**Background**

University and school robotics labs want a small tracked robot chassis for student projects. Each lab fits its own controller and sensors, changes them every term, and repairs breakages itself. Most labs have desktop 3D printers and hand tools, but no machine shop.

**Goals**

- Carry 250 g of boards and sensors.
- Drive forward and back, curve, and spin on the spot. Unloaded speed is about 0.12 m/s.
- Climb a 15° wooden ramp when loaded, and cross cables 6 mm thick lying on the floor.
- Accept the labs' existing accessories, which use M3 screws on a 10 mm grid. The upper surface must take a controller board of 55 × 70 mm.
- Take commands from the lab's controller over a 3.3 V serial line, and supply that controller with 100 mA at 3.3 V.
- Let students change the cells without tools.
- Let labs replace worn or broken running parts themselves.

**Constraints**

- Supply: 3 V from AA cells, which the labs stock.
- Storage: each robot goes into a compartment 200 mm wide, 160 mm long and 100 mm high.
- Mass: at most 750 g with cells, without payload.
- Handling: students pick the loaded robot up by any edge of its upper surface.
- Environment: indoors, dry, up to 35 °C.
- Volume: 20 a year, in small batches.
- Cost: aim for €80 a robot in materials and bought parts, and at most €300 spent once on tooling.

The choice of processes and suppliers is open.

**Design reasoning**

### What the tracks must pull

At the limits, robot and payload weigh 1.0 kg, or 9.8 N. The 15° ramp takes 9.8 × sin 15° = 2.5 N from both tracks together.

Spinning is harder. The weight rests under the end cogs, 86.5 mm apart, and the tracks run 132.8 mm apart. With a friction coefficient of 0.5, each track needs 0.5 × 9.8 × 43.25 / 132.8 = 1.6 N.

For lifting I double the weight to 20 N, to cover a snatch, and put it at the worst corner of the top shelf.

### Two motors in a 74 mm gap

| Choice | Taken | Alternative | Why the alternative loses |
|---|---|---|---|
| Drive | One twin-motor gearbox, standing upright | Two single hobby gearmotors, about 70 mm long | End to end they need 140 mm, and the gap between the track sides is 74. Lengthwise they leave about 44 mm of a 114 mm chassis, and cells and board need 56 |
| Ratio | 203:1 | 58:1, one 3.5:1 stage fewer | 0.41 m/s, and at the motor's best efficiency only 1.4 N a track against 1.6 needed |
| Driven cog | Rear, on the ground | The raised one | The motors end 59 mm above their output axle. From the raised axle at 53.6 mm they would reach 112, over the 100 limit |
| Track loop | Triangle of three cogs | Oval of two | An oval frame would end 41 mm above the ground, too low to hold the middle shelf at 43 or the motor mount's upper screws at 62 |
| Shelves | Acrylic, 5 mm for the top one and 3 mm for the others | 3 mm aluminium | About 54 g heavier for the three, which takes most of the mass margin, and it can short a student's board |

A size 130 motor gives 0.7 mN m at best efficiency. Through 203:1 at 65 % that is 0.092 N m, or 92 / 18.64 = 4.9 N a track. Stalled on a full 3 V, the drive gives 0.46 N m and 25 N.

### A track that can be printed and opened

Twenty robots use 1,280 links a year. A link mould, at an assumed €2,000, breaks the tooling limit, so the links are printed. Their pins are 1.75 mm filament, which any lab with a printer has. The middle knuckle runs free on a 2.2 mm bore. In the inboard knuckle, two pads 1.7 mm apart grip the pin, and a punch pushes it out again.

Twelve teeth at 9.65 mm pitch give a pitch radius of 18.64 mm. The loop needs 192.5 mm of straight runs and 115.8 mm round the cogs, 308.3 in all. Thirty-two links give 308.8. That leaves half a millimetre of slack and no tensioner, so pitch errors matter. The pin bores are therefore drilled in a jig, and opening the middle bores to 2.4 mm eases a tight track by 0.1 mm a link.

Two horns on each link straddle the cogs. A link can arrive 1.2 mm off centre in a turn, so the horns have ramps and the teeth are chamfered.

### Holding each cog from both sides

The worst idler load comes from a track jammed in reverse. Then 24.7 N runs round the front cog through 154°, which puts 2 × 24.7 × sin 77° = 48 N on it, 24 N a side.

The idlers run on 608 bearings, 96 g for eight. Plain printed bores would save that mass. But in reverse, at 4.9 N of track tension and a friction coefficient of 0.3, the two idlers would waste about 1 N of each track's pull. The mass limit allows the bearings.

The drive cog has two supports: the gearbox's hexagon shaft, and a plain greased stub outboard, which carries most of the load. Its spindle passes the frames with 1 mm all round, so it can lean a little without binding.

Each side frame is split in three. The mount has lugs facing inboard and the inner frame has stubs facing outboard. As one piece they would leave no flat face to print on. The outer frame comes off to release the cogs. Two steel dowels, 73 mm apart, locate inner frame and mount, because M3 clearance holes would let them shift.

### Materials and processes at 20 a year

| Pieces | Material | Process | What it asks of the shape |
|---|---|---|---|
| Three shelves, back panel, motor mount | Acrylic, 3 mm; 5 mm for the top shelf | Laser cutting | Flat profiles, rounded inner corners |
| Frame mounts, inner and outer frames | PLA | Filament printing | One flat face down, nut shafts with bridged roofs |
| Blank cogs | PLA | Filament printing, axis upright | Crush ribs that absorb print scatter in the bearing seats |
| Spindle cogs | PLA | Printing, drilling, broaching | A way out for the broach |
| Track links | PLA | Printing on the cleat, drilling | No supports |
| Track pins | PLA filament | Cut to length | One slanted end, to find the grip |
| Driver board | FR4 | Etched and soldered | Fits ahead of the cells |

Gearbox, bearings, dowels, standoffs, switch, cell holder and fasteners are bought. One M3 × 10 screw does all 24 structural jobs.

### Cells, board and leads between the lower shelves

Two AA cells hang under the middle shelf and drop out through a notch 56 mm wide in the bottom shelf. The driver board lies ahead of them, with its five-pin command socket facing the open front. The toggle switch on the back panel is the stop.

Motor and switch leads pass the motor mount through one 10 × 6.5 mm slot a side, plug first, and are tied there. Their slack lets the bottom shelf come down 35 mm for unplugging.

### Building and repairing it

1. Bolt the gearbox to the motor mount.
2. Load nuts and dowels into each side, join inner frame and mount, and slide both sides onto the motor mount's ears.
3. Fit the back panel with its switch, tie the leads, and fit the middle shelf with the cell holder.
4. Set the cogs in place, then fit the outer frames and the top shelf.
5. Pin each track on the bench, lay it round the cogs and close it with the last pin.
6. Plug in the board, screw on the bottom shelf and snap in the cells.

The nuts are plain. Each thread gets a dab of varnish of a kind that doesn't craze acrylic. To change a cog, punch out one track pin and undo two screws.

### Check against the brief

| Target | Verdict |
|---|---|
| 250 g payload | Met: 2.5 N at a rear corner of the top shelf gives 2.5 × 24.5 / 44 = 1.4 MPa. Even doubled at a screw hole, that is under the 5 MPa or so that acrylic bears for years |
| About 0.12 m/s | To be tested: 60.4 rpm × 115.8 mm = 0.117 m/s at 3 V, before gearbox and track drag |
| Curve and spin | Pull met, 4.9 N against 1.6; track guidance in turns to be tested |
| 15° ramp | Pull met, 9.8 N against 2.5; grip of PLA cleats on wood to be tested |
| 6 mm cables | Clearance met: the lowest point between the tracks is 8.5 mm up; grip when climbing onto a cable to be tested |
| M3 on a 10 mm grid, 55 × 70 board | Met: the top shelf has 3.3 mm holes every 10 mm, and 61 × 80 mm is free ahead of the motors |
| 3.3 V serial, 100 mA | To be tested; the controller's firmware is still to be written |
| Cells without tools | Met, from below: the cells are 50.3 mm long and the notch is 56 mm wide |
| Repair by the lab | Met with supplied spares; labs can make pins and blank cogs themselves, but links need the drilling jig and spindle cogs a broach |
| 3 V from AA cells | Met, two cells |
| 200 × 160 × 100 mm | Met: 169 × 143 × 86 over pins, switch lever and studs |
| 750 g | Estimated at 657 g; to be weighed |
| Lifting by any edge | To be tested: 20 N at a rear corner gives 20 × 24.5 / 44 = 11 MPa in the 5 mm top shelf beside the motor window, where 3 mm would see 31 and could snap in a student's hand. The nearer post then pulls with 20 × 79 / 29.5 = 54 N on the mount's ledge, 3.6 mm from its root. Over 10 mm of the ledge's length that is 6 × 54 × 3.6 / (10 × 5²) = 5 MPa across the layers, where a 3 mm ledge would see 13 and could snap too. The screw heads are sunk 2 mm into the ledge, so the leads below keep their room |
| 35 °C, dry | Met: PLA softens near 55 °C |
| 20 a year | Met: no process here needs a larger batch |
| €80 and €300 | Not costed. Printing, laser cutting, filament pins and the single twin gearbox serve it, but before release the parts list must be priced against the €80, and the broach and the drilling jig, which isn't drawn yet, against the €300 |

Some weak spots stay open. There is no tensioner, so the track depends on accurate bores: a loaded trial must show that a worn track doesn't jump the cogs, or the front idler needs an adjustable axle. Sagging cells cut the stalled torque to about 0.3 N m, which is still 16 N a track. Until the firmware can cut a stalled motor, only the switch protects a stalled drive; the 2 A resetting fuse is there for shorts. A motor left stalled can get hot enough to burn a finger. Before any robot reaches students, the firmware must cut it off after half a second, and a test with each track held must show that it does.

design.py (build123d, millimetres) builds the pieces and their assembly, and ends with product, the parts list, where each made piece names the folder of its shop programs. Its other words: bodies: what moves as one, the first standing still; joins: how the copies of a body hold; joints: a tree, each at 0 in the pose drawn; loops: pins that close a linkage; couples: gears, screws, belts and cables; rolls: how it runs on the floor; cables: drawn only; order: each copy with the way it comes from, and how far; show: about six seconds of the product at work; along: threaded on before the wire is fixed; carries: the load of its use; yearly: how many are made in a year; spec: the ratings, loads, sizes and flows of such a product; drives: what moves each axis; tools: tool points with their payload. Part 1 of 2:

FILE: design.py
"""MR-6 mini prototyping tank. x runs across the robot to its left, y to the rear; it drives toward -y."""
import cmath
import functools
import math

from build123d import *


RIGHT, LEFT = -1, 1
SIDES = (RIGHT, LEFT)
UP = (Align.CENTER, Align.CENTER, Align.MIN)
DOWN = (Align.CENTER, Align.CENTER, Align.MAX)

# Fasteners: M3 throughout
M3, M3_PITCH, M3_CLEAR = 3, 0.5, 3.4
SCREW_L, HEAD_D, HEAD_H, SUNK_HEAD_D = 10, 5.6, 2.4, 6.7
NUT_AF, NUT_H = 5.5, 2.4
TRAP_AF, TRAP_H = NUT_AF + 0.3, NUT_H + 0.3  # room for a captive nut
TRAP_NECK, TRAP_NECK_AT, TRAP_RIB_R = NUT_AF - 0.2, 2.2, 0.8  # the nut is pushed past two ribs
STANDOFF_L, STANDOFF_AF, STUD_L, STANDOFF_BORE = 30, 5, 10, 6
LEAD_IN, LAYER = 0.4, 0.2

# Track
PITCH, LINKS, TRACK_W, TRACK_X = 9.65, 32, 35, 66.4
KNUCKLE_R, MIDDLE_W, KNUCKLE_GAP = 3, 21.6, 0.5
CLEAT_H, RIB_H, RIB_W, RIB_PITCH, RIB_FIRST, RIBS = 6, 0.6, 0.9, 1.55, 1.2, 6
HORN_H, HORN_W, HORN_L, TOOTH_ROOM = 3.2, 2.6, 3.4, 1.6  # the links' inner face
HORN_LEAD = (1.4, 2.8)  # across and high: in a turn a link arrives up to 1.2 off centre, and this ramp steers it onto the cog
LINK_BEND = (-40, 90)  # what a hinge allows outward and inward
PIN_D, PIN_SEAT, PIN_BORE = 1.75, 1.8, 2.2  # filament, close in the end knuckles and free in the middle one
PIN_GRIP, PIN_GRIP_L = 1.7, 1  # a short tight land in the inboard knuckle holds the pin, which a punch pushes out again
GRIP_SLOT = (1, 3.2)  # splits the land into two pads, which crush where a closed ring would crack
PIN_SKEW = 2  # the outboard bore leans, so that even thin filament bows a little and binds with about 2 N
PIN_PROUD, PIN_SLANT = 0.8, 30  # outboard the snipped end stands proud; the inboard end is cut on the slant, to find the land
END_W = (TRACK_W - MIDDLE_W) / 2 - KNUCKLE_GAP
BORE_SHIFT = 0.2  # a pulled pin bears on the far side of the middle bore, one pitch from the last; a 2.4 drill eases a tight track by 0.1 a link

# Cogs
TEETH, COG_W, COG_TIP_R, SEAT_R, SEAT_PLAY = 12, 15, 19, 3.3, 0.15
PITCH_R = PITCH / 2 / math.sin(math.pi / TEETH)
BEARING_ID, BEARING_OD, BEARING_W, INNER_RING_D = 8, 22, 7, 12.5  # ball bearing 608
BEARING_PRESS, COG_WEB_BORE, CRUSH_RIBS, CRUSH_R, CRUSH_H = 0.08, 21, 6, 1, 0.3
TOOTH_CHAMFER = 0.8
# The spindle cog has two supports, the gearbox shaft and the outer frame's stub. It may lean between them, which takes up 0.8 of offset
SPINDLE_D, SPINDLE_L, SPINDLE_ROOM, STUB_PLAY = 10, 28, 1, 0.5
HEX_PLAY, HEX_L, HEX_RELIEF = 0.1, 14, 4.5

# Axles as (y, z): the driven one at the rear, in line with the gearbox
DRIVE_Y, WHEELBASE, TOP_AHEAD, TOP_RISE = 38, 86.5, 26, 29
AXLE_Z = CLEAT_H + PITCH_R
DRIVE, TOP, FRONT = (DRIVE_Y, AXLE_Z), (DRIVE_Y - TOP_AHEAD, AXLE_Z + TOP_RISE), (DRIVE_Y - WHEELBASE, AXLE_Z)
AXLES = (DRIVE, TOP, FRONT)
TRACK_PHASE = -1.8 - 5 * PITCH  # the first pin, from the bottom of the drive cog: the first link lies in the middle of the ground run

# Track frames
LOBE_R, WEB, WAIST_R, FOOT_R, SLOPE_R = 13.8, 5, 15, 8, 12
CHEEK_T, SHOULDER_H, SHOULDER_D, END_PLAY = 2.4, 0.4, 11, 0.3
STUB_D, STUB_L, STUB_FLATS = BEARING_ID - 0.02, 6.6, 7.4
COG_ROOM_R, NECK_R, FRAME_WALL, POCKET_R = COG_TIP_R + 0.9, 6.5, 2.6, 22.2
FRAME_GAP = COG_W / 2 + END_PLAY + SHOULDER_H  # from the middle of the track to each cheek
WINDOW_R, WINDOW_SPAN, WINDOWS = (6.1, 10.4), 30, 6
SPLIT_X = TRACK_X - FRAME_GAP  # where the outer frame meets the inner one
POCKET_FLOOR, SCREW_BOSS_R, SCREW_BOSS_H = 4, 5, 0.8
FRAME_SCREWS = [(-21.5, 27.5), (4, 27)]
FRAME_NUT_DEPTH, PILOT_D, PILOT_H, PILOT_PLAY, PILOT_SEAT = 2, 7, 1.6, 0.4, 2
SLEEVE_D, SLEEVE_L = 5, 10  # keeps a nut at the head of its shaft while the outer frame is off

# Frame mounts
MOUNT_X, MOUNT_T, MOUNT_RIM = 37, 6, 2.3
FRAME_X = MOUNT_X + MOUNT_T
MOUNT_SCREWS = [(-12, 34), (12, 34)]
MOUNT_SINK, MOUNT_NUT_DEPTH = 2.4, 2.4
DOWELS, DOWEL_D, DOWEL_L, DOWEL_OUT = [FRONT, (24, 30)], 3, 10, 3  # ISO 2338, shut in between two blind holes; they locate the inner frame on its mount
DOWEL_SLIP, DOWEL_SLIP_L, DRILL_POINT = 3.1, 3.5, 118
LUG_X, LUG_T, LUG_W = 29.2, 3, 10
LOW_LUG_X, LOW_LUG_T = 30, 7.4
LEDGE_T = 5  # lifting the robot by a corner bends the ledge across its layers
EAR_X, EAR_Z, EAR_H, EAR_PLAY, EAR_R = 39.8, 44, 10, 0.3, 1
SHEET_ROOM = 0.6  # behind each ear, for cast sheet up to 3.5 thick

# Acrylic plates
PLATE_T, PLATE_W, PLATE_R, GRID, GRID_HOLE = 3, 73.4, 3, 10, 3.3
POST_X, POST_Y = 33.4, (-19.5, 10)
SHELF_FRONT, TOP_REAR = -54.5, 59.5
TOP_T = 5  # the top shelf is what students lift the robot by
MIDDLE_REAR, BOTTOM_REAR = 20, 17  # the bottom shelf drops out past the lower rails' screws
BOTTOM_Z, MIDDLE_Z = 19.5, 43  # undersides
TOP_Z = MIDDLE_Z + PLATE_T + STANDOFF_L
GRID_FRONT, GRID_ROWS, GRID_COLUMNS = -50, 7, 5
REAR_ROW_Y, SIDE_HOLE_X, SIDE_HOLE_Y = 55, 32, (35, 45)
MOTOR_WINDOW, CORNER_NOTCH_R = (45.5, 24.5), 4
BOTTOM_SCREW_Y, CELL_NOTCH_W, CELL_NOTCH_Y = (-30, 0), 56, -15.5
PANEL_Z, PANEL_H, RAIL_Z = 10.5, 55, (14, 62)
PANEL_ROW_Z, PANEL_ROWS, SWITCH_HOLE = 15.5, 5, 5.2
MOTOR_MOUNT_Y = 23  # front face
GEARBOX_Y = MOTOR_MOUNT_Y + PLATE_T
PANEL_Y = GEARBOX_Y + STANDOFF_L
SPARE_HOLE_AT = (30, 51.5)
WIRE_X, WIRE_SLOT, WIRE_SLOT_R, WIRE_SLOT_Z = 26.8, (10, 6.5), 1.5, 37.5  # passes an XH plug beside two leads
TIE_Z, TIE_SPAN, TIE_LOOP, TIE_STRAP, TIE_LOCK = 46, 7, 4.9, (2.5, 1), (4.5, 3.5, 4.5)

# Twin-motor gearbox, 203:1: (38 / 8) x (42 / 12) cubed
MODULE, PINION_T, CROWN_T, WHEEL_T, STEP_T, BACKLASH = 0.5, 8, 38, 42, 12, 0.12
CROWN_RATIO, STEP_RATIO = CROWN_T / PINION_T, WHEEL_T / STEP_T
RATIO = CROWN_RATIO * STEP_RATIO ** 3
LAY_Z = AXLE_Z + MODULE * (WHEEL_T + STEP_T) / 2
HEX_AF, SHAFT_TIP, SHAFT_ROOT, HEX_RUN = 3, 50, 0.3, 3.55  # output: 3 mm hexagon, 100 mm from tip to tip
LAYSHAFT_D, GEAR_W, GEAR_PLAY = 3, 2, 0.1
CROWN_X, FIRST_X, SECOND_X, FINAL_X = 3.9, 6.7, 10.9, 13.5
STEP_L, CROWN_DISC = 6.7, 1.2
HUB_D, HUB_L, HUB_AF, GRUB_L = 8, 6, 5, 3
EYELET_D, EYELET_FLANGE_D, EYELET_FLANGE_T = 4.6, 6.5, 0.4
CASE_X, CASE_WALL, CASE_H, CASE_Z, DIVIDER_T = 21.5, 1.5, 23.5, (11, 51), 2
CRADLE_X, CRADLE_TOP, CLIP_W, CLIP_REACH, CLIP_H, CLIP_R = 18.4, 69, 6.5, 14, 2.3, 2.2
FOOT_AT, FOOT_T, FOOT_W = (25, 29), 2.5, 8
MOTOR_X, MOTOR_Z = 7.8, 54.7  # front face of the size 130 motors
MOTOR_D, MOTOR_FLATS, CAN_L, CAP_L, MOTOR_SHAFT_D = 20, 15, 20, 5, 2
NOSE_D, NOSE_L, TAIL_D, TAIL_L, SHAFT_OUT, SHAFT_BACK, PINION_L = 6.1, 1.6, 10, 2.3, 9.4, 1.3, 5
TAG_Y, TAG_L, BRUSH_BLOCK, CAP_R, TAIL_FLAT = 5, 1.6, (1.3, 7.6), 1.8, 3.8
CAP_TOP, TAG_END = MOTOR_Z + CAN_L + CAP_L, MOTOR_X + MOTOR_FLATS / 2 + TAG_L

# Sub-miniature toggle switch, M5 bush
SWITCH_AT = (2 * GRID, PANEL_ROW_Z + (PANEL_ROWS - 1) * GRID)
BUSH_D, BUSH_PITCH, BUSH_L, SWITCH_CASE = 5, 0.5, 5.8, (5.2, 8.2, 7.5)
SWITCH_NUT_AF, SWITCH_NUT_H, SWITCH_WASHER = 7, 1.6, (8.6, 0.5)
LEVER_PIVOT, LEVER_L, LEVER_TILT, LEVER_BALL_R = 4.3, 8.6, 14, 1.6
SWITCH_TAG_PITCH, SWITCH_TAG_L = 2.54, 3

# The cells hang under the middle shelf and are changed from below, through a notch in the bottom shelf.
DECK_Z = BOTTOM_Z + PLATE_T
HOLDER, HOLDER_Y, HOLDER_WALL, HOLDER_FLOOR = (57.5, 32, 14), 0, 1.2, 2
CELL_D, CELL_L, CELL_BAY, CELL_PITCH, CELL_LIP = 14.3, 50.3, 14.6, 15.2, 0.4  # AA
CONTACT_T, BUTTON_H, RIVET_D, RIVET_HEAD = 0.4, 0.5, 2, (3.4, 0.3)
CELL_END = HOLDER[0] / 2 - HOLDER_WALL - CONTACT_T  # the face of the contact plates
SPRING_L = 2 * CELL_END - BUTTON_H - CELL_L  # pressed down from 7
BOARD, BOARD_Y, BOARD_HOLE, BOARD_SCREWS = (56, 24, 1.6), -28, 3.2, [(-24, -20), (24, -20)]
BOARD_R, SPACER_D, SPACER_L, SPACER_BORE, BOARD_SCREW_L, HOLDER_SCREW_L = 2, 6, 3, 3.2, 12, 8
BOARD_Z = DECK_Z + SPACER_L
SOCKET, SOCKET_PITCH, SOCKET_Y, SOCKET_X = (7.4, 5.75, 7), 2.5, -20, (-13.5, -4.5, 4.5, 13.5)  # JST XH: right motor, cells, switch, left motor
PLUG, PLUG_SINK, PLUG_GRIP, LEAD_D = (5.8, 4.1, 7.5), 4.7, 0.04, 1.1
COMMAND_SOCKET, COMMAND_PINS, COMMAND_PITCH, COMMAND_X, COMMAND_WALL = (11.9, 7.6, 4.8), 5, 2, -17, 0.6  # JST PH, side entry; its mouth faces the open front


# ---------------------------------------------------------------- track

@functools.cache
def track_pins(travel=0):
    """Pin centres as y + z j, one pitch apart in the running direction, after the track has run so far. The slack hangs in the two upper runs."""
    centres = [complex(*axle) for axle in AXLES]
    runs = [centres[1] - centres[0], centres[2] - centres[1]]

    def walk(sag_r):
        legs, heading = [], 0
        for run in runs:
            dip, way = math.asin(abs(run) / 2 / (sag_r + PITCH_R)), cmath.phase(run) % math.tau
            legs += [(PITCH_R, way + dip - heading), (-sag_r, -2 * dip)]
            heading = way - dip
        legs.append((PITCH_R, math.tau - heading))

        def point(s):
            at, way = complex(DRIVE_Y, CLEAT_H), 1
            for radius, angle in legs:
                part = min(max(s, 0), radius * angle)
                turn = cmath.rect(1, part / radius)
                at, way, s = at + 1j * way * radius * (1 - turn), way * turn, s - part
            return at + way * s

        s, pins = 0, []
        for _ in range(LINKS + 1):
            pins.append(point(TRACK_PHASE + travel + s))
            s += PITCH
            for _ in range(6):
                s += PITCH - abs(point(TRACK_PHASE + travel + s) - pins[-1])
        return pins

    slack, taut = 40, 4000
    for _ in range(40):
        pins = walk(sag_r := math.sqrt(slack * taut))
        slack, taut = (slack, sag_r) if pins[-1].real > pins[0].real else (sag_r, taut)
    return pins[:-1]


PINS = track_pins()


def cog_angle(axle):
    """How far a cog is turned about x to seat the barrels that wrap it."""
    seated = min((pin - complex(*axle) for pin in PINS), key=lambda arm: abs(abs(arm) - PITCH_R))
    step = 360 / TEETH
    return (math.degrees(cmath.phase(seated)) + step / 2) % step - step / 2


def link_in(axle, side):
    """The link, counted from 0, whose barrel lies in the middle of a cog's wrap."""
    centre = complex(*axle)
    wrap = [k for k, pin in enumerate(PINS) if abs(abs(pin - centre) - PITCH_R) < 0.05]
    return wrap[len(wrap) // 2] - (side == RIGHT)


def hinge_angles(travel=0):
    """How far the track is bent inward at each pin."""
    pins = track_pins(travel)
    links = [following - pin for pin, following in zip(pins, pins[1:] + pins[:1])]
    return [math.degrees(cmath.phase(link / links[k - 1])) for k, link in enumerate(links)]


def link_places(side):
    """The left track is the right one turned end for end."""
    places = []
    for pin, following in zip(PINS, PINS[1:] + PINS[:1]):
        start, flip = (pin, 0) if side == RIGHT else (following, 180)
        places.append(Pos(side * TRACK_X, start.real, start.imag) * Rot(math.degrees(cmath.phase(following - pin)), 0, 0) * Rot(0, 0, flip))
    return places


def make_track_link():
    """End knuckles on the x axis, the middle knuckle one pitch along y, the cleat downward; +x is inboard."""
    ribs = [RIB_FIRST + k * RIB_PITCH for k in range(RIBS)]
    root = RIB_H - CLEAT_H
    heel, toe = ribs[2] - RIB_W / 2, ribs[3] + RIB_W / 2  # the bar that runs the full width
    gusset = KNUCKLE_R * math.sqrt(0.5)
    with BuildPart() as horn:  # two keep the track on the cogs
        with BuildSketch(Plane.YZ.offset(FRAME_GAP)):
            Polygon((heel, 0), (heel + HORN_L + 1, 0), (heel + HORN_L, HORN_H), (heel + 0.4, HORN_H), align=None)
        extrude(amount=HORN_W)
        with BuildSketch(Plane.XZ):
            Polygon((FRAME_GAP, HORN_H - HORN_LEAD[1]), (FRAME_GAP + HORN_LEAD[0], HORN_H), (FRAME_GAP, HORN_H), align=None)
        extrude(amount=-PITCH, mode=Mode.SUBTRACT)
    with BuildPart() as link:
        with BuildSketch(Plane.YZ.offset(TRACK_W / 2)):  # end knuckle with its part of the cleat
            Circle(KNUCKLE_R)
            start = ribs[0] - RIB_W / 2
            Polygon((0, 0), (-gusset, -gusset), (start, -2 * gusset - start), (start, root), (toe, root), (toe, 0), align=None)
            with Locations(*[(y, root - RIB_H / 2) for y in ribs[:4]]):
                Rectangle(RIB_W, RIB_H)
        extrude(amount=-END_W)
        mirror(about=Plane.YZ)
        with BuildSketch(Plane.YZ):  # bar
            Polygon((heel, 0), (heel, root), (toe, root), (toe, 0), align=None)
            with Locations(*[(y, root - RIB_H / 2) for y in ribs[2:4]]):
                Rectangle(RIB_W, RIB_H)
        extrude(amount=TRACK_W / 2, both=True)
        with BuildSketch(Plane.YZ):  # middle knuckle with its part of the cleat
            with Locations((PITCH, 0)):
                Circle(KNUCKLE_R)
            end = ribs[-1] + RIB_W / 2
            Polygon((heel, 0), (heel, root), (end, root), (end, end - PITCH - 2 * gusset), (PITCH + gusset, -gusset), (PITCH, 0), align=None)
            with Locations(*[(y, root - RIB_H / 2) for y in ribs[4:]]):
                Rectangle(RIB_W, RIB_H)
        extrude(amount=MIDDLE_W / 2, both=True)
        with BuildSketch(Plane.YZ):  # room for a cog's tooth
            Rectangle(PITCH, TOOTH_ROOM, align=(Align.MIN, Align.MAX))
            with Locations((PITCH, 0)):
                Circle(KNUCKLE_R, mode=Mode.SUBTRACT)
        extrude(amount=FRAME_GAP, both=True, mode=Mode.SUBTRACT)
        add([horn.part, horn.part.mirror(Plane.YZ)])
        with Locations(Pos((END_W - TRACK_W) / 2, 0, 0) * Rot(0, PIN_SKEW - 90, 0)):
            Cylinder(PIN_SEAT / 2, END_W + KNUCKLE_GAP, mode=Mode.SUBTRACT)
        with Locations(Pos(TRACK_W / 2, 0, 0) * Rot(0, 90, 0)):
            CounterBoreHole(PIN_GRIP / 2, PIN_SEAT / 2, END_W - PIN_GRIP_L, END_W)
        with BuildSketch(Plane.YZ.offset(TRACK_W / 2 - END_W)):
            Rectangle(*GRIP_SLOT)
        extrude(amount=PIN_GRIP_L, mode=Mode.SUBTRACT)
        with Locations(Pos(0, PITCH - BORE_SHIFT, 0) * Rot(0, 90, 0)):
            Hole(PIN_BORE / 2)
    return link.part


def make_track_pin():
    """The slanted end points inboard, along +z."""
    with BuildPart() as pin:
        with Locations((0, 0, -TRACK_W / 2 - PIN_PROUD)):
            Cylinder(PIN_D / 2, TRACK_W + PIN_PROUD + PIN_D, align=UP)
        split(bisect_by=Plane(Pos(0, 0, TRACK_W / 2) * Rot(0, PIN_SLANT, 0)), keep=Keep.BOTTOM)
    return pin.part


def toothed_disc():
    """The tips are chamfered on both faces, to slip in between the horns."""
    with BuildPart() as disc:
        with BuildSketch() as outline:
            Circle(COG_TIP_R)
            with PolarLocations(PITCH_R - KNUCKLE_R - SEAT_PLAY + SEAT_R, TEETH):
                Circle(SEAT_R, mode=Mode.SUBTRACT)
            fillet(outline.vertices().filter_by(lambda v: abs(math.hypot(v.X, v.Y) - COG_TIP_R) < 0.01), 0.8)
        extrude(amount=COG_W / 2, both=True)
        with BuildSketch(Plane.XZ):
            Polygon((COG_TIP_R - TOOTH_CHAMFER, COG_W / 2), (COG_TIP_R + TOOTH_CHAMFER, COG_W / 2 - 2 * TOOTH_CHAMFER), (COG_TIP_R + TOOTH_CHAMFER, COG_W / 2), align=None)
            mirror(about=Plane.XZ)
        revolve(axis=Axis.Z, mode=Mode.SUBTRACT)
    return disc.part


def make_blank_cog():
    seat, web = (BEARING_OD - BEARING_PRESS) / 2, COG_WEB_BORE / 2
    face, floor = COG_W / 2, COG_W / 2 - BEARING_W
    with BuildPart() as cog:
        add(toothed_disc())
        with BuildSketch(Plane.XZ):  # a 608 seat in each face, with a ledge between them
            half = [(seat + LEAD_IN, face), (seat, face - LEAD_IN), (seat, floor), (web, floor)]
            Polygon((0, face), *half, *[(r, -z) for r, z in reversed(half)], (0, -face), align=None)
        revolve(axis=Axis.Z, mode=Mode.SUBTRACT)
        with BuildSketch(Plane.XY.offset(floor + LEAD_IN), Plane.XY.offset(-face)):  # the seats grip by ribs, which crush by the print's scatter
            Circle(seat + CRUSH_H)
            with PolarLocations(seat + CRUSH_R - BEARING_PRESS, CRUSH_RIBS):
                Circle(CRUSH_R, mode=Mode.SUBTRACT)
        extrude(amount=BEARING_W - LEAD_IN, mode=Mode.SUBTRACT)
    return cog.part


def make_spindle_cog():
    """The spindle points inboard, along -z."""
    face, tip, journal, relief = COG_W / 2, -COG_W / 2 - SPINDLE_L, (STUB_D + STUB_PLAY) / 2, HEX_RELIEF / 2
    floor = face - STUB_L - 1
    with BuildPart() as cog:
        add(toothed_disc())
        Cylinder(SPINDLE_D / 2, -tip, align=DOWN)
        chamfer(cog.edges().group_by(Axis.Z)[0], LEAD_IN)
        with BuildSketch(Plane.XZ):  # greased bore for the outer frame's stub, and a way out for the broach
            Polygon((0, face), (0, tip + HEX_L - relief), (relief, tip + HEX_L), (relief, floor - journal + relief), (journal, floor),
                    (journal, face - LEAD_IN), (journal + LEAD_IN, face), align=None)
        revolve(axis=Axis.Z, mode=Mode.SUBTRACT)
        with BuildSketch(Plane.XY.offset(tip)):  # broached socket for the gearbox's 3 mm hexagon shaft
            add(hexagon(HEX_AF + HEX_PLAY))
        extrude(amount=HEX_L, mode=Mode.SUBTRACT)
        with Locations((0, 0, tip)):
            Cone(HEX_AF / 2 + 0.8, HEX_AF / 2 - 0.2, 1, align=UP, mode=Mode.SUBTRACT)
    return cog.part


# ---------------------------------------------------------------- frames
# Drawn for the left side, with x = 0 on the face that joins the next piece inboard.

def triangle(grow):
    with BuildSketch() as web:
        Polygon(*AXLES, align=None)
        offset(amount=grow)
    return web.sketch


def frame_outline(grow=0):
    """Three lobes on a web, blended into each other."""
    drive, top = Vector(DRIVE), Vector(TOP)
    span = top - drive
    waist = drive + span / 2 + span.normalized().rotate(Axis.Z, -90) * math.sqrt((LOBE_R + WAIST_R) ** 2 - (span.length / 2) ** 2)
    with BuildSketch() as outline:
        add(triangle(WEB + grow))
        with Locations(*AXLES):
            Circle(LOBE_R + grow)
        Polygon(DRIVE, (waist.X, waist.Y), TOP, align=None)
        with Locations(waist):
            Circle(WAIST_R - grow, mode=Mode.SUBTRACT)
        straight = outline.edges().filter_by(GeomType.LINE).sort_by(Axis.Y)
        fillet(straight[0].vertices(), FOOT_R - grow)
        fillet(outline.edges().filter_by(GeomType.LINE).sort_by(Axis.Y)[-1].vertices(), SLOPE_R - grow)
    return outline.sketch


def frame_core():
    """What the three cogs leave of the outline."""
    with BuildSketch() as core:
        add(frame_outline())
        with Locations(*AXLES):
            Circle(COG_ROOM_R, mode=Mode.SUBTRACT)
        with Locations((Vector(DRIVE) + Vector(TOP)) / 2):  # no feather edge where two cog rooms meet
            Circle(NECK_R, mode=Mode.SUBTRACT)
    return core.faces().sort_by(SortBy.AREA)[-1]


def frame_pocket():
    with BuildSketch() as pocket:
        add(triangle(WEB - FRAME_WALL))
        with Locations(*AXLES):
            Circle(POCKET_R, mode=Mode.SUBTRACT)
    return pocket.faces().sort_by(SortBy.AREA)[-1]


def across(x, spots, way=1):
    """Places at (y, z) on the plane x, with their z along x."""
    return [Plane((x, y, z), x_dir=(0, 1, 0), z_dir=(way, 0, 0)).location for y, z in spots]


def stub(for_bearing=True):
    """Journal with a shoulder that touches a 608's inner ring only. Flats leave six narrow lands, which the ring shaves to size."""
    with BuildPart() as journal:
        Cylinder(STUB_D / 2, SHOULDER_H + STUB_L, align=UP)
        chamfer(journal.edges().group_by(Axis.Z)[-1], 2 * LEAD_IN)
        if for_bearing:
            extrude(hexagon(STUB_FLATS), amount=SHOULDER_H + STUB_L, mode=Mode.INTERSECT)
        Cylinder(SHOULDER_D / 2, SHOULDER_H, align=UP)
    return journal.part


def point_depth(diameter):
    return diameter / 2 / math.tan(math.radians(DRILL_POINT / 2))


def drilled(diameter, depth):
    """What a drill takes out of a blind hole that runs down from z = 0, with its lead-in."""
    radius = diameter / 2
    with BuildPart() as hole:
        with BuildSketch(Plane.XZ):
            Polygon((0, 0), (0, -depth - point_depth(diameter)), (radius, -depth), (radius, -LEAD_IN), (radius + LEAD_IN, 0), align=None)
        revolve(axis=Axis.Z)
    return hole.part


def handed(part, side):
    return part if side == LEFT else mirror(part, Plane.YZ)


def outer_frame(side):
    cheek, journal, plain_journal = 2 * FRAME_GAP, stub(), stub(False)
    with BuildPart() as frame:
        extrude(Plane.YZ.offset(cheek) * frame_outline(), amount=CHEEK_T, dir=(1, 0, 0))
        extrude(Plane.YZ * frame_core(), amount=cheek, dir=(1, 0, 0))
        chamfer(frame.faces().sort_by(Axis.X)[-1].edges(), LEAD_IN)
        extrude(Plane.YZ.offset(POCKET_FLOOR) * frame_pocket(), amount=cheek, dir=(1, 0, 0), mode=Mode.SUBTRACT)
        with Locations(*across(POCKET_FLOOR, FRAME_SCREWS)):
            Cylinder(SCREW_BOSS_R, SCREW_BOSS_H, align=UP)
        with Locations(*across(0, FRAME_SCREWS, -1)):  # seats for the inner frame's pilots
            CounterBoreHole(M3_CLEAR / 2, (PILOT_D + PILOT_PLAY) / 2, PILOT_SEAT)
        with BuildSketch(mode=Mode.PRIVATE) as window:
            Polygon((0, 0), (LOBE_R, 0), (LOBE_R, LOBE_R * math.tan(math.radians(WINDOW_SPAN))), align=None)
            Circle(WINDOW_R[1], mode=Mode.INTERSECT)
            Circle(WINDOW_R[0], mode=Mode.SUBTRACT)
        with BuildSketch(Plane.YZ.offset(cheek)):
            with Locations(*AXLES):
                with PolarLocations(0, WINDOWS):
                    add(window.sketch)
        extrude(amount=CHEEK_T, mode=Mode.SUBTRACT)
        with Locations(*across(cheek, (TOP, FRONT), -1)):
            add(journal)
        with Locations(*across(cheek, [DRIVE], -1)):
            add(plain_journal)
    return handed(frame.part, side)


def inner_frame(side):
    cheek, journal, bore, dowel_hole = SPLIT_X - FRAME_X, stub(), SPINDLE_D / 2 + SPINDLE_ROOM, drilled(DOWEL_D, DOWEL_L - DOWEL_OUT)
    with BuildPart() as frame:
        extrude(Plane.YZ * frame_outline(), amount=cheek, dir=(1, 0, 0))
        with Locations(*across(cheek, FRAME_SCREWS)):  # pilots
            Cylinder(PILOT_D / 2, PILOT_H, align=UP)
        chamfer(frame.edges().group_by(Axis.X)[-1], LEAD_IN)
        with Locations(*across(cheek, (TOP, FRONT))):
            add(journal)
        with Locations(*across(cheek, [DRIVE])):  # thrust collar of the spindle cog, whose spindle passes clear
            Cylinder(bore + 2, SHOULDER_H, align=UP)
        with Locations(*across(cheek + SHOULDER_H, [DRIVE])):
            CounterSinkHole(bore, bore + LEAD_IN, counter_sink_angle=90)
        with Locations(*across(0, DOWELS, -1)):
            add(dowel_hole, mode=Mode.SUBTRACT)
        for spots, start, end in ((FRAME_SCREWS, 0, cheek - FRAME_NUT_DEPTH), (MOUNT_SCREWS, MOUNT_NUT_DEPTH, cheek)):  # nut shafts
            with BuildSketch(Plane.YZ.offset(start)):
                with Locations(*spots):
                    RegularPolygon(TRAP_AF / 2, 6, major_radius=False)
            extrude(amount=end - start, mode=Mode.SUBTRACT)
            with Locations(*across(0, spots)):
                Hole(M3_CLEAR / 2)
        with Locations(*across(cheek - FRAME_NUT_DEPTH, FRAME_SCREWS)):  # two steps let the shafts' roofs print as bridges
            Box(M3_CLEAR, TRAP_AF, LAYER, align=UP, mode=Mode.SUBTRACT)
            Box(M3_CLEAR, M3_CLEAR, 2 * LAYER, align=UP, mode=Mode.SUBTRACT)
    return handed(frame.part, side)


def frame_mount(side):
    """The plate behind a track frame, with lugs for the shelves and the motor mount."""
    reach, low_reach, post = MOUNT_X - LUG_X, MOUNT_X - LOW_LUG_X, POST_X - MOUNT_X
    lug_y, dowel_hole = MOTOR_MOUNT_Y - LUG_T, drilled(DOWEL_SLIP, DOWEL_SLIP_L)
    with BuildPart() as mount:
        with BuildSketch(Plane.YZ):
            add(frame_outline(MOUNT_RIM))
            with Locations((MOTOR_MOUNT_Y - LUG_T / 2, (RAIL_Z[0] - LUG_W / 2 + AXLE_Z) / 2)):  # foot of the lower rail's lug
                RectangleRounded(3 * LUG_T, AXLE_Z - RAIL_Z[0] + LUG_W / 2, 2)
        extrude(amount=MOUNT_T)
        chamfer(mount.faces().sort_by(Axis.X)[-1].edges(), LEAD_IN)
        with BuildSketch(Plane.XZ.offset(-lug_y)):  # lugs in front of the motor mount
            with Locations(*[(-reach / 2 + 1, z) for z in RAIL_Z]):
                RectangleRounded(reach + 2, LUG_W, 1.9)
        extrude(amount=-LUG_T)
        with Locations(*[Pos(post, lug_y, z) * Rot(90, 0, 0) for z in RAIL_Z]):
            Hole(M3_CLEAR / 2, LUG_T)
        with Locations((-low_reach / 2, sum(POST_Y) / 2, MIDDLE_Z)):  # ledge under the middle shelf
            Box(low_reach, POST_Y[1] - POST_Y[0] + LUG_W, LEDGE_T, align=DOWN)
        with BuildSketch(Plane.XY.offset(MIDDLE_Z - LUG_T)):  # recesses for the screws' heads, open inboard
            with Locations(*[(post, y) for y in POST_Y]):
                Circle(HEAD_D / 2 + 0.4)
                Rectangle(low_reach, HEAD_D + 0.8, align=(Align.MAX, Align.CENTER))
        extrude(amount=LUG_T - LEDGE_T, mode=Mode.SUBTRACT)
        with Locations(*[(post, y, MIDDLE_Z) for y in POST_Y]):
            Hole(M3_CLEAR / 2, LUG_T)
        with Locations(*[(-low_reach / 2, y, DECK_Z) for y in BOTTOM_SCREW_Y]):  # lugs over the bottom shelf
            Box(low_reach, LUG_W, LOW_LUG_T, align=UP)
        with BuildSketch(Plane.XY.offset(DECK_Z + LUG_T)):  # roofed slots with a neck keep their nuts while the shelf is off
            with Locations(*[(post, y) for y in BOTTOM_SCREW_Y]):
                RegularPolygon(TRAP_AF / 2, 6, major_radius=False)
                Rectangle(low_reach, TRAP_AF, align=(Align.MAX, Align.CENTER))
                with Locations(*[(-TRAP_NECK_AT, way * (TRAP_NECK / 2 + TRAP_RIB_R)) for way in (-1, 1)]):
                    Circle(TRAP_RIB_R, mode=Mode.SUBTRACT)
        extrude(amount=TRAP_H, mode=Mode.SUBTRACT)
        with Locations(*[(post, y, DECK_Z + LOW_LUG_T) for y in BOTTOM_SCREW_Y]):
            Hole(M3_CLEAR / 2, LOW_LUG_T)
        with Locations(*across(0, MOUNT_SCREWS, -1)):
            CounterBoreHole(M3_CLEAR / 2, HEAD_D / 2 + 0.4, MOUNT_SINK)
        with Locations(*across(0, [DRIVE], -1)):
            Hole(SPINDLE_D / 2 + SPINDLE_ROOM)
        with Locations(*across(MOUNT_T, DOWELS)):
            add(dowel_hole, mode=Mode.SUBTRACT)
        with BuildSketch(Plane.XZ.offset(-MOTOR_MOUNT_Y)):  # slot for the motor mount's ear; its front wall is flush with the lugs
            with Locations((0, EAR_Z)):
                Rectangle(MOUNT_T, EAR_H + EAR_PLAY, align=(Align.MIN, Align.CENTER))
                Trapezoid(EAR_H + EAR_PLAY + 4 * LEAD_IN, 2 * LEAD_IN, 45, rotation=-90, align=(Align.CENTER, Align.MIN))
        extrude(amount=-PLATE_T - SHEET_ROOM, mode=Mode.SUBTRACT)
        with Locations((MOUNT_T / 2, lug_y, EAR_Z)):  # the nut lies ahead of that wall
            Box(MOUNT_T, TRAP_H, TRAP_AF, align=(Align.CENTER, Align.MAX, Align.CENTER), mode=Mode.SUBTRACT)
        with Locations(Pos(EAR_X - MOUNT_X, GEARBOX_Y, EAR_Z) * Rot(-90, 0, 0)):  # the screw's head bears on the ear itself
            Hole(M3_CLEAR / 2, SCREW_L + 1)
            Cylinder(MOUNT_T / 2 + 0.3, LOBE_R + PLATE_T, align=UP, mode=Mode.SUBTRACT)
    return handed(mount.part, side)


def make_left_outer_frame():
    return outer_frame(LEFT)


def make_right_outer_frame():
    return outer_frame(RIGHT)


def make_left_inner_frame():
    return inner_frame(LEFT)


def make_right_inner_frame():
    return inner_frame(RIGHT)


def make_left_frame_mount():
    return frame_mount(LEFT)


def make_right_frame_mount():
    return frame_mount(RIGHT)


# ---------------------------------------------------------------- acrylic plates, drawn flat

def paired(x, ys):
    return [(side * x, y) for side in SIDES for y in ys]


def row(y, count):
    return [((k - (count - 1) / 2) * GRID, y) for k in range(count)]


def shelf_grid():
    """Seven holes along the front edge and rows of five behind."""
    return [spot for k in range(GRID_ROWS) for spot in row(GRID_FRONT + k * GRID, GRID_COLUMNS + 2 * (k == 0))]


def make_top_shelf():
    with BuildPart() as shelf:
        with BuildSketch() as outline:
            with Locations((0, (SHELF_FRONT + TOP_REAR) / 2)):
                Rectangle(PLATE_W, TOP_REAR - SHELF_FRONT)
            fillet(outline.vertices().group_by(Axis.Y)[0], PLATE_R)
            with Locations(*paired(PLATE_W / 2, [TOP_REAR])):  # notched rear corners
                Circle(CORNER_NOTCH_R, mode=Mode.SUBTRACT)
            fillet(outline.vertices().filter_by(lambda v: v.Y > SIDE_HOLE_Y[1]), 2)
            with Locations((0, DRIVE_Y)):
                RectangleRounded(*MOTOR_WINDOW, PLATE_R, mode=Mode.SUBTRACT)
        extrude(amount=TOP_T)
        with Locations(*shelf_grid(), *row(REAR_ROW_Y, GRID_COLUMNS + 2), *paired(SIDE_HOLE_X, SIDE_HOLE_Y), *paired(POST_X, POST_Y)):
            Hole(GRID_HOLE / 2)
    return shelf.part


def make_middle_shelf():
    with BuildPart() as shelf:
        with BuildSketch():
            with Locations((0, (SHELF_FRONT + MIDDLE_REAR) / 2)):
                RectangleRounded(PLATE_W, MIDDLE_REAR - SHELF_FRONT, PLATE_R)
        extrude(amount=PLATE_T)
        with Locations(*shelf_grid(), *paired(POST_X, POST_Y)):
            Hole(GRID_HOLE / 2)
    return shelf.part


def make_bottom_shelf():
    with BuildPart() as shelf:
        with BuildSketch() as outline:
            with Locations((0, (SHELF_FRONT + BOTTOM_REAR) / 2)):
                Rectangle(PLATE_W, BOTTOM_REAR - SHELF_FRONT)
            with Locations((0, CELL_NOTCH_Y)):  # the cells come out through this notch
                Rectangle(CELL_NOTCH_W, BOTTOM_REAR - CELL_NOTCH_Y, align=(Align.CENTER, Align.MIN), mode=Mode.SUBTRACT)
            fillet(outline.vertices(), PLATE_R)
        extrude(amount=PLATE_T)
        with Locations(*row(GRID_FRONT, GRID_COLUMNS + 2), *BOARD_SCREWS, *paired(POST_X, BOTTOM_SCREW_Y)):
            Hole(GRID_HOLE / 2)
    return shelf.part


def make_back_panel():
    rows = [row(PANEL_ROW_Z + k * GRID, GRID_COLUMNS + 2 * (k > 0)) for k in range(PANEL_ROWS)]
    with BuildPart() as panel:
        with BuildSketch():
            with Locations((0, PANEL_Z + PANEL_H / 2)):
                RectangleRounded(PLATE_W, PANEL_H, PLATE_R)
        extrude(amount=PLATE_T)
        with Locations(*[spot for spots in rows for spot in spots], *paired(POST_X, RAIL_Z)):
            Hole(GRID_HOLE / 2)
        with Locations(*rows[-1][:2], *rows[-1][-2:]):  # four places for a switch or lamp
            Hole(SWITCH_HOLE / 2)
    return panel.part


def make_motor_mount():
    tie_holes = [(WIRE_X + way * TIE_SPAN / 2, TIE_Z) for way in (-1, 1)]
    with BuildPart() as plate:
        with BuildSketch() as outline:
            with Locations((0, PANEL_Z + PANEL_H / 2)):
                RectangleRounded(PLATE_W, PANEL_H, PLATE_R)
            with Locations((0, EAR_Z)):  # ears
                Rectangle(2 * FRAME_X - EAR_PLAY, EAR_H)
            fillet(outline.vertices().filter_by(lambda v: abs(v.Y - EAR_Z) < EAR_H), EAR_R)
            with Locations(*paired(EAR_X + MOUNT_T / 2, [EAR_Z])):  # forked, so that no thin web lies beside the screw
                SlotCenterToCenter(MOUNT_T, GRID_HOLE, mode=Mode.SUBTRACT)
            with Locations(*paired(WIRE_X, [WIRE_SLOT_Z])):
                RectangleRounded(*WIRE_SLOT, WIRE_SLOT_R, mode=Mode.SUBTRACT)
        extrude(amount=PLATE_T)
        with Locations(*paired(POST_X, RAIL_Z), *[spot for x, z in (FOOT_AT, SPARE_HOLE_AT, *tie_holes) for spot in paired(x, [z])]):
            Hole(GRID_HOLE / 2)
    return plate.part


# ---------------------------------------------------------------- gearbox (bought)

def gear_outline(teeth, gap_first=False):
    """Involute teeth of 20 degrees, with a tooth or a gap on the x axis."""
    pitch = MODULE * teeth / 2
    base, root, tip = pitch * math.cos(math.radians(20)), pitch - 1.25 * MODULE, pitch + 0.9 * MODULE

    def involute(r):
        angle = math.acos(min(base / r, 1))
        return math.tan(angle) - angle

    def flank(middle, way):
        half = (math.pi * MODULE / 2 - BACKLASH) / (2 * pitch) + involute(pitch)
        return [Vector(r, 0).rotate(Axis.Z, math.degrees(middle + way * (half - involute(r)))) for r in (root, pitch, tip)]

    middles = [(k + gap_first / 2) * math.tau / teeth for k in range(teeth + 1)]
    with BuildSketch() as outline:
        with BuildLine():
            for middle, following in zip(middles, middles[1:]):
                rise, fall = flank(middle, -1), flank(middle, 1)
                ThreePointArc(*rise)
                Line(rise[-1], fall[-1])
                ThreePointArc(*fall[::-1])
                Line(fall[0], flank(following, -1)[0])
        make_face()
    return outline.sketch


def hexagon(across_flats):
    """With a flat toward x."""
    with BuildSketch() as outline:
        RegularPolygon(across_flats / 2, 6, major_radius=False, rotation=30)
    return outline.sketch


def motor_outline(grow=0):
    """Size 130 can, with its flats toward x."""
    with BuildSketch() as outline:
        Circle(MOTOR_D / 2 + grow)
        Rectangle(MOTOR_FLATS + 2 * grow, 2 * MOTOR_D, mode=Mode.INTERSECT)
    return outline.sketch


def gearbox_side(side):
    """Half of the case: gear room, motor cradle, clip and foot. Its base lies on y = 0."""
    axis, inner, (low, high) = DRIVE_Y - GEARBOX_Y, DIVIDER_T / 2, CASE_Z
    corner = (Align.MIN, Align.MIN, Align.MIN)
    clip = MOTOR_X + MOTOR_FLATS / 2 + BRUSH_BLOCK[0] + 0.1
    with BuildPart() as case:
        with BuildSketch(Plane.YZ.offset(inner)):
            with Locations((0, low)):
                Rectangle(CASE_H, high - low, align=corner[:2])
        extrude(amount=CASE_X - inner)
        with Locations((inner, 0.6, low + CASE_WALL)):
            Box(CASE_X - CASE_WALL - inner, CASE_H, high - low - 2 * CASE_WALL, align=corner, mode=Mode.SUBTRACT)
        with BuildSketch(Plane.XY.offset(high)) as cradle:
            with Locations((inner, 0)):
                Rectangle(CRADLE_X - inner, CASE_H, align=corner[:2])
            fillet(cradle.vertices().group_by(Axis.X)[-1].sort_by(Axis.Y)[-1], 6)
        extrude(amount=CRADLE_TOP - high)
        extrude(Pos(MOTOR_X, axis, MOTOR_Z) * motor_outline(0.1), amount=CAN_L, mode=Mode.SUBTRACT)
        with Locations((MOTOR_X, axis, MOTOR_Z)):
            Hole(NOSE_D / 2 + 0.1, MOTOR_Z - high + CASE_WALL)
        with BuildSketch(Plane.XZ.offset(-axis)) as hook:
            Polygon((clip, CRADLE_TOP), (CRADLE_X, CRADLE_TOP), (CRADLE_X, CAP_TOP + CLIP_H), (clip - 1, CAP_TOP + CLIP_H),
                    (CLIP_REACH, CAP_TOP + 0.5), (CLIP_REACH, CAP_TOP), (clip, CAP_TOP), align=None)
            fillet(hook.vertices().group_by(Axis.Y)[-1].sort_by(Axis.X)[-1], CLIP_R)
        extrude(amount=CLIP_W / 2, both=True)
        with BuildSketch(Plane.XZ):
            with Locations(((CASE_X + FOOT_AT[0]) / 2, FOOT_AT[1])):
                Rectangle(FOOT_AT[0] - CASE_X, FOOT_W)
            with Locations(FOOT_AT):
                Circle(FOOT_W / 2)
                Circle(M3_CLEAR / 2, mode=Mode.SUBTRACT)
        extrude(amount=-FOOT_T)
        with Locations(*across(CASE_X, [(axis, LAY_Z)], -1)):  # boss that holds the gears in on the layshaft
            Cylinder(LAYSHAFT_D / 2 + 0.8, CASE_X - SECOND_X - STEP_L - GEAR_PLAY, align=UP)
            Hole(LAYSHAFT_D / 2)
        with Locations(*across(CASE_X, [(axis, AXLE_Z)])):
            Hole(EYELET_D / 2)
    return handed(case.part, side)


def make_gearbox_left_side():
    return gearbox_side(LEFT)


def make_gearbox_right_side():
    return gearbox_side(RIGHT)


def make_gearbox_divider():
    axis = DRIVE_Y - GEARBOX_Y
    with BuildPart() as divider:
        with BuildSketch(Plane.YZ):
            with Locations((0, CASE_Z[0])):
                Rectangle(CASE_H, CRADLE_TOP - CASE_Z[0], align=(Align.MIN, Align.MIN))
        extrude(amount=DIVIDER_T / 2, both=True)
        for side in SIDES:
            extrude(Pos(side * MOTOR_X, axis, MOTOR_Z) * motor_outline(0.15), amount=CAN_L, mode=Mode.SUBTRACT)
        for z, gear_x, bore in ((LAY_Z, CROWN_X, LAYSHAFT_D), (AXLE_Z, FIRST_X, HEX_RUN)):
            with Locations(*across(0, [(axis, z)])):
                Cylinder(3, 2 * (gear_x - GEAR_PLAY))
                Hole(bore / 2)
    return divider.part


def make_layshaft():
    with BuildPart() as shaft:
        Cylinder(LAYSHAFT_D / 2, 2 * CASE_X)
    return shaft.part


def make_eyelet():
    with BuildPart() as eyelet:
        Cylinder(EYELET_FLANGE_D / 2, EYELET_FLANGE_T, align=DOWN)
        Cylinder(EYELET_D / 2, CASE_WALL + 1, align=UP)
        Hole(HEX_RUN / 2)
    return eyelet.part


def make_output_shaft():
    with BuildPart() as shaft:
        Cylinder(HEX_AF * 0.6, SHAFT_TIP - SHAFT_ROOT, align=UP)
        chamfer(shaft.edges().filter_by(GeomType.CIRCLE), 0.5)
        extrude(hexagon(HEX_AF), amount=SHAFT_TIP, mode=Mode.INTERSECT)
    return shaft.part


def make_gear_hub():
    with BuildPart() as hub:
        extrude(hexagon(HUB_AF), amount=GEAR_W)
        with Locations((0, 0, GEAR_W)):
            Cylinder(HUB_D / 2, HUB_L - GEAR_W, align=UP)
        extrude(hexagon(HEX_AF), amount=HUB_L, mode=Mode.SUBTRACT)
        with Locations(Pos(0, 0, (HUB_L + GEAR_W) / 2) * Rot(0, 90, 0)):  # the grub screw bears on a flat
            Cylinder(M3 / 2, HUB_D, align=UP, mode=Mode.SUBTRACT)
    return hub.part


def make_grub_screw():
    with BuildPart() as screw:
        Cylinder(M3 / 2, GRUB_L, align=DOWN)
        chamfer(screw.edges().group_by(Axis.Z)[0], 0.35)
        extrude(hexagon(1.5), amount=-1.2, mode=Mode.SUBTRACT)
    return screw.part


def make_final_gear():
    with BuildPart() as gear:
        extrude(gear_outline(WHEEL_T, True), amount=GEAR_W)
        extrude(hexagon(HUB_AF), amount=GEAR_W, mode=Mode.SUBTRACT)
    return gear.part


def step_gear(bore):
    with BuildPart() as gear:
        extrude(gear_outline(WHEEL_T, True), amount=GEAR_W)
        extrude(gear_outline(STEP_T), amount=STEP_L)
        Hole(bore / 2)
    return gear.part


def make_first_step_gear():
    return step_gear(HEX_RUN)


def make_second_step_gear():
    return step_gear(LAYSHAFT_D + GEAR_PLAY)


def make_crown_gear():
    pitch_r = MODULE * CROWN_T / 2
    tip = MOTOR_X - MODULE * PINION_T / 2 - CROWN_X + 0.7 * MODULE
    with BuildPart() as tooth:
        with BuildSketch(Plane.YZ.offset(pitch_r)):
            with Locations((0, (CROWN_DISC + tip) / 2)):
                Trapezoid(0.95, tip - CROWN_DISC, 70)
        extrude(amount=0.5, both=True)
    with BuildPart() as gear:
        Cylinder(pitch_r + 0.6, CROWN_DISC, align=UP)
        with PolarLocations(0, CROWN_T, 180 / CROWN_T):
            add(tooth.part)
        extrude(gear_outline(STEP_T), amount=FIRST_X + GEAR_W + 0.4 - CROWN_X)
        Cylinder(2.2, SECOND_X - GEAR_PLAY - CROWN_X, align=UP)
        Hole((LAYSHAFT_D + GEAR_PLAY) / 2)
    return gear.part


def make_motor_pinion():
    with BuildPart() as pinion:
        extrude(gear_outline(PINION_T), amount=PINION_L)
        Hole(MOTOR_SHAFT_D / 2)
    return pinion.part


def make_motor_can():
    with BuildPart() as can:
        extrude(motor_outline(), amount=CAN_L)
        fillet(can.faces().sort_by(Axis.Z)[0].edges(), 0.8)
        Cylinder(NOSE_D / 2, NOSE_L, align=DOWN)
        Hole(MOTOR_SHAFT_D / 2 + 0.03)
    return can.part


def make_motor_cap():
    with BuildPart() as cap:
        extrude(motor_outline(), amount=CAP_L)
        fillet(cap.edges().filter_by(Axis.Z), CAP_R + 0.2)
        fillet(cap.faces().sort_by(Axis.Z)[-1].edges(), CAP_R)
        with Locations((MOTOR_FLATS / 2 + BRUSH_BLOCK[0], 0, 0)):  # the brushes' block, between the tags
            Box(BRUSH_BLOCK[0] + CAP_R + 1, BRUSH_BLOCK[1], CAP_L, align=(Align.MAX, Align.CENTER, Align.MIN))
        with BuildSketch(Plane.XY.offset(CAP_L)):  # rear bearing, flattened on the side away from the tags
            Circle(TAIL_D / 2)
            with Locations((-TAIL_FLAT - TAIL_D / 2, 0)):
                Rectangle(TAIL_D, TAIL_D, mode=Mode.SUBTRACT)
        extrude(amount=TAIL_L)
        fillet(cap.faces().sort_by(Axis.Z)[-1].edges(), 0.4)
        Hole(MOTOR_SHAFT_D / 2 + 0.03)
    return cap.part


def make_motor_tag():
    with BuildPart() as tag:
        Box(TAG_L, 1.6, 0.4, align=(Align.MIN, Align.CENTER, Align.CENTER))
    return tag.part


def make_motor_shaft():
    with BuildPart() as shaft:
        with Locations((0, 0, -SHAFT_OUT)):
            Cylinder(MOTOR_SHAFT_D / 2, SHAFT_OUT + CAN_L + CAP_L + TAIL_L + SHAFT_BACK, align=UP)
        chamfer(shaft.edges().filter_by(GeomType.CIRCLE), 0.2)
    return shaft.part


# ---------------------------------------------------------------- standard parts

def pan_screw(length):
    with BuildPart() as screw:
        Cylinder(HEAD_D / 2, HEAD_H, align=UP)
        fillet(screw.edges().group_by(Axis.Z)[-1], 1.3)
        Cylinder(M3 / 2, length, align=DOWN)
        chamfer(screw.edges().group_by(Axis.Z)[0], 0.35)
        for plane in (Plane.XZ, Plane.YZ):  # cross recess
            with BuildSketch(plane):
                Polygon((-1.5, HEAD_H), (-0.4, 0.7), (0.4, 0.7), (1.5, HEAD_H), align=None)
            extrude(amount=0.35, both=True, mode=Mode.SUBTRACT)
    return screw.part


def make_screw():
    return pan_screw(SCREW_L)


def make_board_screw():
    return pan_screw(BOARD_SCREW_L)


def make_holder_screw():
    with BuildPart() as screw:
        Cone(M3 / 2, SUNK_HEAD_D / 2, (SUNK_HEAD_D - M3) / 2, align=DOWN)
        Cylinder(M3 / 2, HOLDER_SCREW_L, align=DOWN)
        extrude(hexagon(2), amount=-1.1, mode=Mode.SUBTRACT)
    return screw.part


def hex_body(across_flats, height):
    """A hexagon with turned-off corners, which point along x."""
    with BuildPart() as body:
        Cylinder(0.59 * across_flats, height, align=UP)
        chamfer(body.edges().filter_by(GeomType.CIRCLE), 0.08 * across_flats)
        with BuildSketch():
            RegularPolygon(across_flats / 2, 6, major_radius=False)
        extrude(amount=height, mode=Mode.INTERSECT)
    return body.part


def make_nut():
    with BuildPart() as nut:
        add(hex_body(NUT_AF, NUT_H))
        Hole(M3 / 2)
    return nut.part


def make_standoff():
    with BuildPart() as standoff:
        add(hex_body(STANDOFF_AF, STANDOFF_L))
        Cylinder(M3 / 2, STANDOFF_L + STUD_L, align=UP)
        chamfer(standoff.edges().group_by(Axis.Z)[-1], 0.4)
        Cylinder(M3 / 2, STANDOFF_BORE, align=UP, mode=Mode.SUBTRACT)
    return standoff.part


def ring(outside, bore, height, edge=0.0):
    with BuildPart() as part:
        Cylinder(outside / 2, height, align=UP)
        if edge:
            chamfer(part.edges().filter_by(GeomType.CIRCLE), edge)
        Hole(bore / 2)
    return part.part

def make_bearing_inner_ring():
    return ring(INNER_RING_D, BEARING_ID, BEARING_W)


def make_bearing_outer_ring():
    """With its two seals, which lie a little below the faces."""
    with BuildPart() as outer:
        add(ring(BEARING_OD, INNER_RING_D + 0.1, BEARING_W, 0.3))
        with Locations((0, 0, 0), (0, 0, BEARING_W)):
            Cylinder(BEARING_OD / 2 - 1.4, 0.6, mode=Mode.SUBTRACT)
    return outer.part


def make_spacer():
    return ring(SPACER_D, SPACER_BORE, SPACER_L)


def make_dowel():
    with BuildPart() as dowel:
        Cylinder(DOWEL_D / 2, DOWEL_L, align=UP)
        chamfer(dowel.edges().filter_by(GeomType.CIRCLE), 0.3)
    return dowel.part


def make_holder_nut():
    return make_nut()


def make_nut_sleeve():
    return ring(SLEEVE_D, SPACER_BORE, SLEEVE_L)


def make_cable_tie():
    """Drawn tight round the motor mount's web, which starts at y = 0, and round the leads behind it."""
    (width, thickness), depth = TIE_STRAP, PLATE_T + LEAD_D
    with BuildPart() as tie:
        with BuildSketch():
            with Locations((0, depth / 2)):
                RectangleRounded(TIE_LOOP + 2 * thickness, depth + 2 * thickness, thickness)
                Rectangle(TIE_LOOP, depth, mode=Mode.SUBTRACT)
        extrude(amount=width / 2, both=True)
        with Locations((0, depth + TIE_LOCK[1] / 2, 0)):
            Box(*TIE_LOCK)
    return tie.part


def make_switch_body():
    """The case's shoulder lies on z = 0; the lever swings along y."""
    with BuildPart() as body:
        Box(*SWITCH_CASE, align=DOWN)
        Cylinder(BUSH_D / 2, BUSH_L, align=UP)
        chamfer(body.edges().group_by(Axis.Z)[-1], 0.3)
        with Locations((0, 0, LEVER_PIVOT - LEVER_BALL_R - 0.05)):
            Cylinder(LEVER_BALL_R + 0.05, BUSH_L, align=UP, mode=Mode.SUBTRACT)
        with Locations(*[(0, k * SWITCH_TAG_PITCH, -SWITCH_CASE[2]) for k in (-1, 0, 1)]):
            Box(1.5, 0.5, SWITCH_TAG_L, align=DOWN)
    return body.part


def make_switch_lever():
    with BuildPart() as lever:
        Sphere(LEVER_BALL_R)
        Cone(0.8, 1.2, LEVER_L, align=UP)
        with Locations((0, 0, LEVER_L)):
            Sphere(1.25)
    return lever.part


def make_switch_washer():
    return ring(SWITCH_WASHER[0], BUSH_D + 0.1, SWITCH_WASHER[1])


def make_switch_nut():
    with BuildPart() as nut:
        add(hex_body(SWITCH_NUT_AF, SWITCH_NUT_H))
        Hole(BUSH_D / 2)
    return nut.part


# ---------------------------------------------------------------- electrics

def make_cell_holder():
    length, width, height = HOLDER
    inside = length - 2 * HOLDER_WALL
    with BuildPart() as holder:
        Box(*HOLDER, align=UP)
        fillet(holder.edges().filter_by(Axis.Z), 1)
        with BuildSketch(Plane.YZ):  # troughs whose lips snap over the cells
            with Locations(*[(way * CELL_PITCH / 2, HOLDER_FLOOR + CELL_BAY / 2) for way in (-1, 1)]):
                Circle(CELL_BAY / 2)
                Rectangle(CELL_D - 2 * CELL_LIP, height, align=(Align.CENTER, Align.MIN))
        extrude(amount=inside / 2, both=True, mode=Mode.SUBTRACT)
        with Locations((0, 0, HOLDER_FLOOR)):  # room for fingers, and for the contacts at each end
            Box(length / 2, width, height, align=UP, mode=Mode.SUBTRACT)
            with Locations(*[(end * (inside / 2 - 1), 0, 0) for end in SIDES]):
                Box(2, width - 2 * HOLDER_WALL, height, align=UP, mode=Mode.SUBTRACT)
        with Locations(*[(side * GRID, 0, HOLDER_FLOOR) for side in SIDES]):
            CounterSinkHole(1.6, SUNK_HEAD_D / 2, counter_sink_angle=90)
        with Locations(*across(0, [(way * CELL_PITCH / 2, HOLDER_FLOOR + CELL_D / 2) for way in (-1, 1)])):  # for the contacts' rivets
            Hole(RIVET_D / 2)
    return holder.part


def cell_contact(poles):
    """A plate riveted to the holder's end wall: a button for each plus pole, a cone spring as it sits against each minus pole."""
    with BuildPart() as contact:
        Box(9 + CELL_PITCH * (len(poles) - 1), 9, CONTACT_T, align=DOWN)
        for k, pole in enumerate(poles):
            with Locations(((k - (len(poles) - 1) / 2) * CELL_PITCH, 0, 0)):
                Cylinder(RIVET_D / 2, CONTACT_T + HOLDER_WALL, align=DOWN)
                with Locations((0, 0, -CONTACT_T - HOLDER_WALL)):
                    Cylinder(RIVET_HEAD[0] / 2, RIVET_HEAD[1], align=DOWN)
                if pole == "+":
                    Cylinder(2, BUTTON_H, align=UP)
                else:
                    Cone(3.5, 2.2, SPRING_L, align=UP)
                    Cone(2.8, 1.5, SPRING_L, align=UP, mode=Mode.SUBTRACT)
    return contact.part


def make_plus_contact():
    return cell_contact("+")


def make_minus_contact():
    return cell_contact("-")


def make_series_contact():
    return cell_contact("+-")


def make_cell():
    with BuildPart() as cell:
        Cylinder(CELL_D / 2, CELL_L - 1.2, align=UP)
        Cylinder(2.55, CELL_L, align=UP)
    return cell.part


def make_driver_board():
    with BuildPart() as board:
        with BuildSketch():
            RectangleRounded(*BOARD[:2], BOARD_R)
        extrude(amount=BOARD[2])
        with Locations(*[(x, y - BOARD_Y) for x, y in BOARD_SCREWS]):
            Hole(BOARD_HOLE / 2)
    return board.part


def make_socket():
    with BuildPart() as socket:
        Box(*SOCKET, align=UP)
        with Locations((0, 0, SOCKET[2])):
            Box(PLUG[0], PLUG[1] - PLUG_GRIP, PLUG_SINK, align=DOWN, mode=Mode.SUBTRACT)
            with Locations((0, -SOCKET[1] / 2, 0)):  # keyway
                Box(1.2, 2, PLUG_SINK, align=DOWN, mode=Mode.SUBTRACT)
    return socket.part


def make_command_socket():
    """Its mouth lies on y = 0."""
    width, depth, height = COMMAND_SOCKET
    mouth = (Align.CENTER, Align.MIN, Align.MIN)
    with BuildPart() as socket:
        Box(*COMMAND_SOCKET, align=mouth)
        with Locations((0, 0, COMMAND_WALL)):
            Box(width - 2 * COMMAND_WALL, depth - 3 * COMMAND_WALL, height - 2 * COMMAND_WALL, align=mouth, mode=Mode.SUBTRACT)
            Box((COMMAND_PINS - 1.5) * COMMAND_PITCH, depth / 2, height, align=mouth, mode=Mode.SUBTRACT)  # keyway
        with Locations(*[((k - (COMMAND_PINS - 1) / 2) * COMMAND_PITCH, depth / 3, height / 2) for k in range(COMMAND_PINS)]):
            Box(0.5, depth / 2, 0.5, align=(Align.CENTER, Align.MIN, Align.CENTER))
    return socket.part


def make_plug():
    with BuildPart() as plug:
        Box(*PLUG, align=UP)
        with Locations((0, -PLUG[1] / 2, 0)):  # key
            Box(1, 1, PLUG[2], align=UP)
    return plug.part


# ---------------------------------------------------------------- places

def on_axle(side, x, axle, angle=0):
    """z points outboard; the angle is about x, and positive as the robot drives forward."""
    return Pos(side * x, *axle) * Rot(angle, 0, 0) * Rot(0, 90 * side, 0)


def facing(at, way, corner=None):
    """z along way; a nut's corners point along corner."""
    return Plane(at, x_dir=corner or ((0, 1, 0) if way[0] else (1, 0, 0)), z_dir=way).location


LAY = (DRIVE_Y, LAY_Z)
TURN = cog_angle(DRIVE)
REAR, AHEAD, ABOVE, BELOW = (0, 1, 0), (0, -1, 0), (0, 0, 1), (0, 0, -1)
IDLERS = [(side, axle) for side in SIDES for axle in (TOP, FRONT)]
BEARINGS = [on_axle(side, TRACK_X + start, axle) for side, axle in IDLERS for start in (-COG_W / 2, COG_W / 2 - BEARING_W)]
MOTORS = [Pos(side * MOTOR_X, DRIVE_Y, MOTOR_Z) * Rot(0, 0, 90 - 90 * side) for side in SIDES]
ROTORS = [place * Rot(0, 0, -side * RATIO * TURN) for side, place in zip(SIDES, MOTORS)]
POSTS, RAILS, BOTTOM_SCREWS = paired(POST_X, POST_Y), paired(POST_X, RAIL_Z), paired(POST_X, BOTTOM_SCREW_Y)
SWITCH = facing((SWITCH_AT[0], PANEL_Y, SWITCH_AT[1]), REAR)
CELL_Z = MIDDLE_Z - HOLDER_FLOOR - CELL_D / 2
BOARD_TOP = BOARD_Z + BOARD[2]
PLUG_Z = BOARD_TOP + SOCKET[2] - PLUG_SINK

SCREWS = {  # the 24 M3 x 10 screws of the chassis, by what they hold
    "gearbox": [facing((side * FOOT_AT[0], GEARBOX_Y + FOOT_T, FOOT_AT[1]), REAR) for side in SIDES],
    "inner frame": [facing((side * (MOUNT_X + MOUNT_SINK), y, z), (-side, 0, 0)) for side in SIDES for y, z in MOUNT_SCREWS],
    "outer frame": [facing((side * (SPLIT_X + POCKET_FLOOR + SCREW_BOSS_H), y, z), (side, 0, 0)) for side in SIDES for y, z in FRAME_SCREWS],
    "ear": [facing((side * EAR_X, GEARBOX_Y, EAR_Z), REAR) for side in SIDES],
    "rail": [facing((x, MOTOR_MOUNT_Y - LUG_T, z), AHEAD) for x, z in RAILS],
    "post": [facing((x, y, MIDDLE_Z - LUG_T), BELOW) for x, y in POSTS],
    "bottom shelf": [facing((x, y, BOTTOM_Z), BELOW) for x, y in BOTTOM_SCREWS],
}
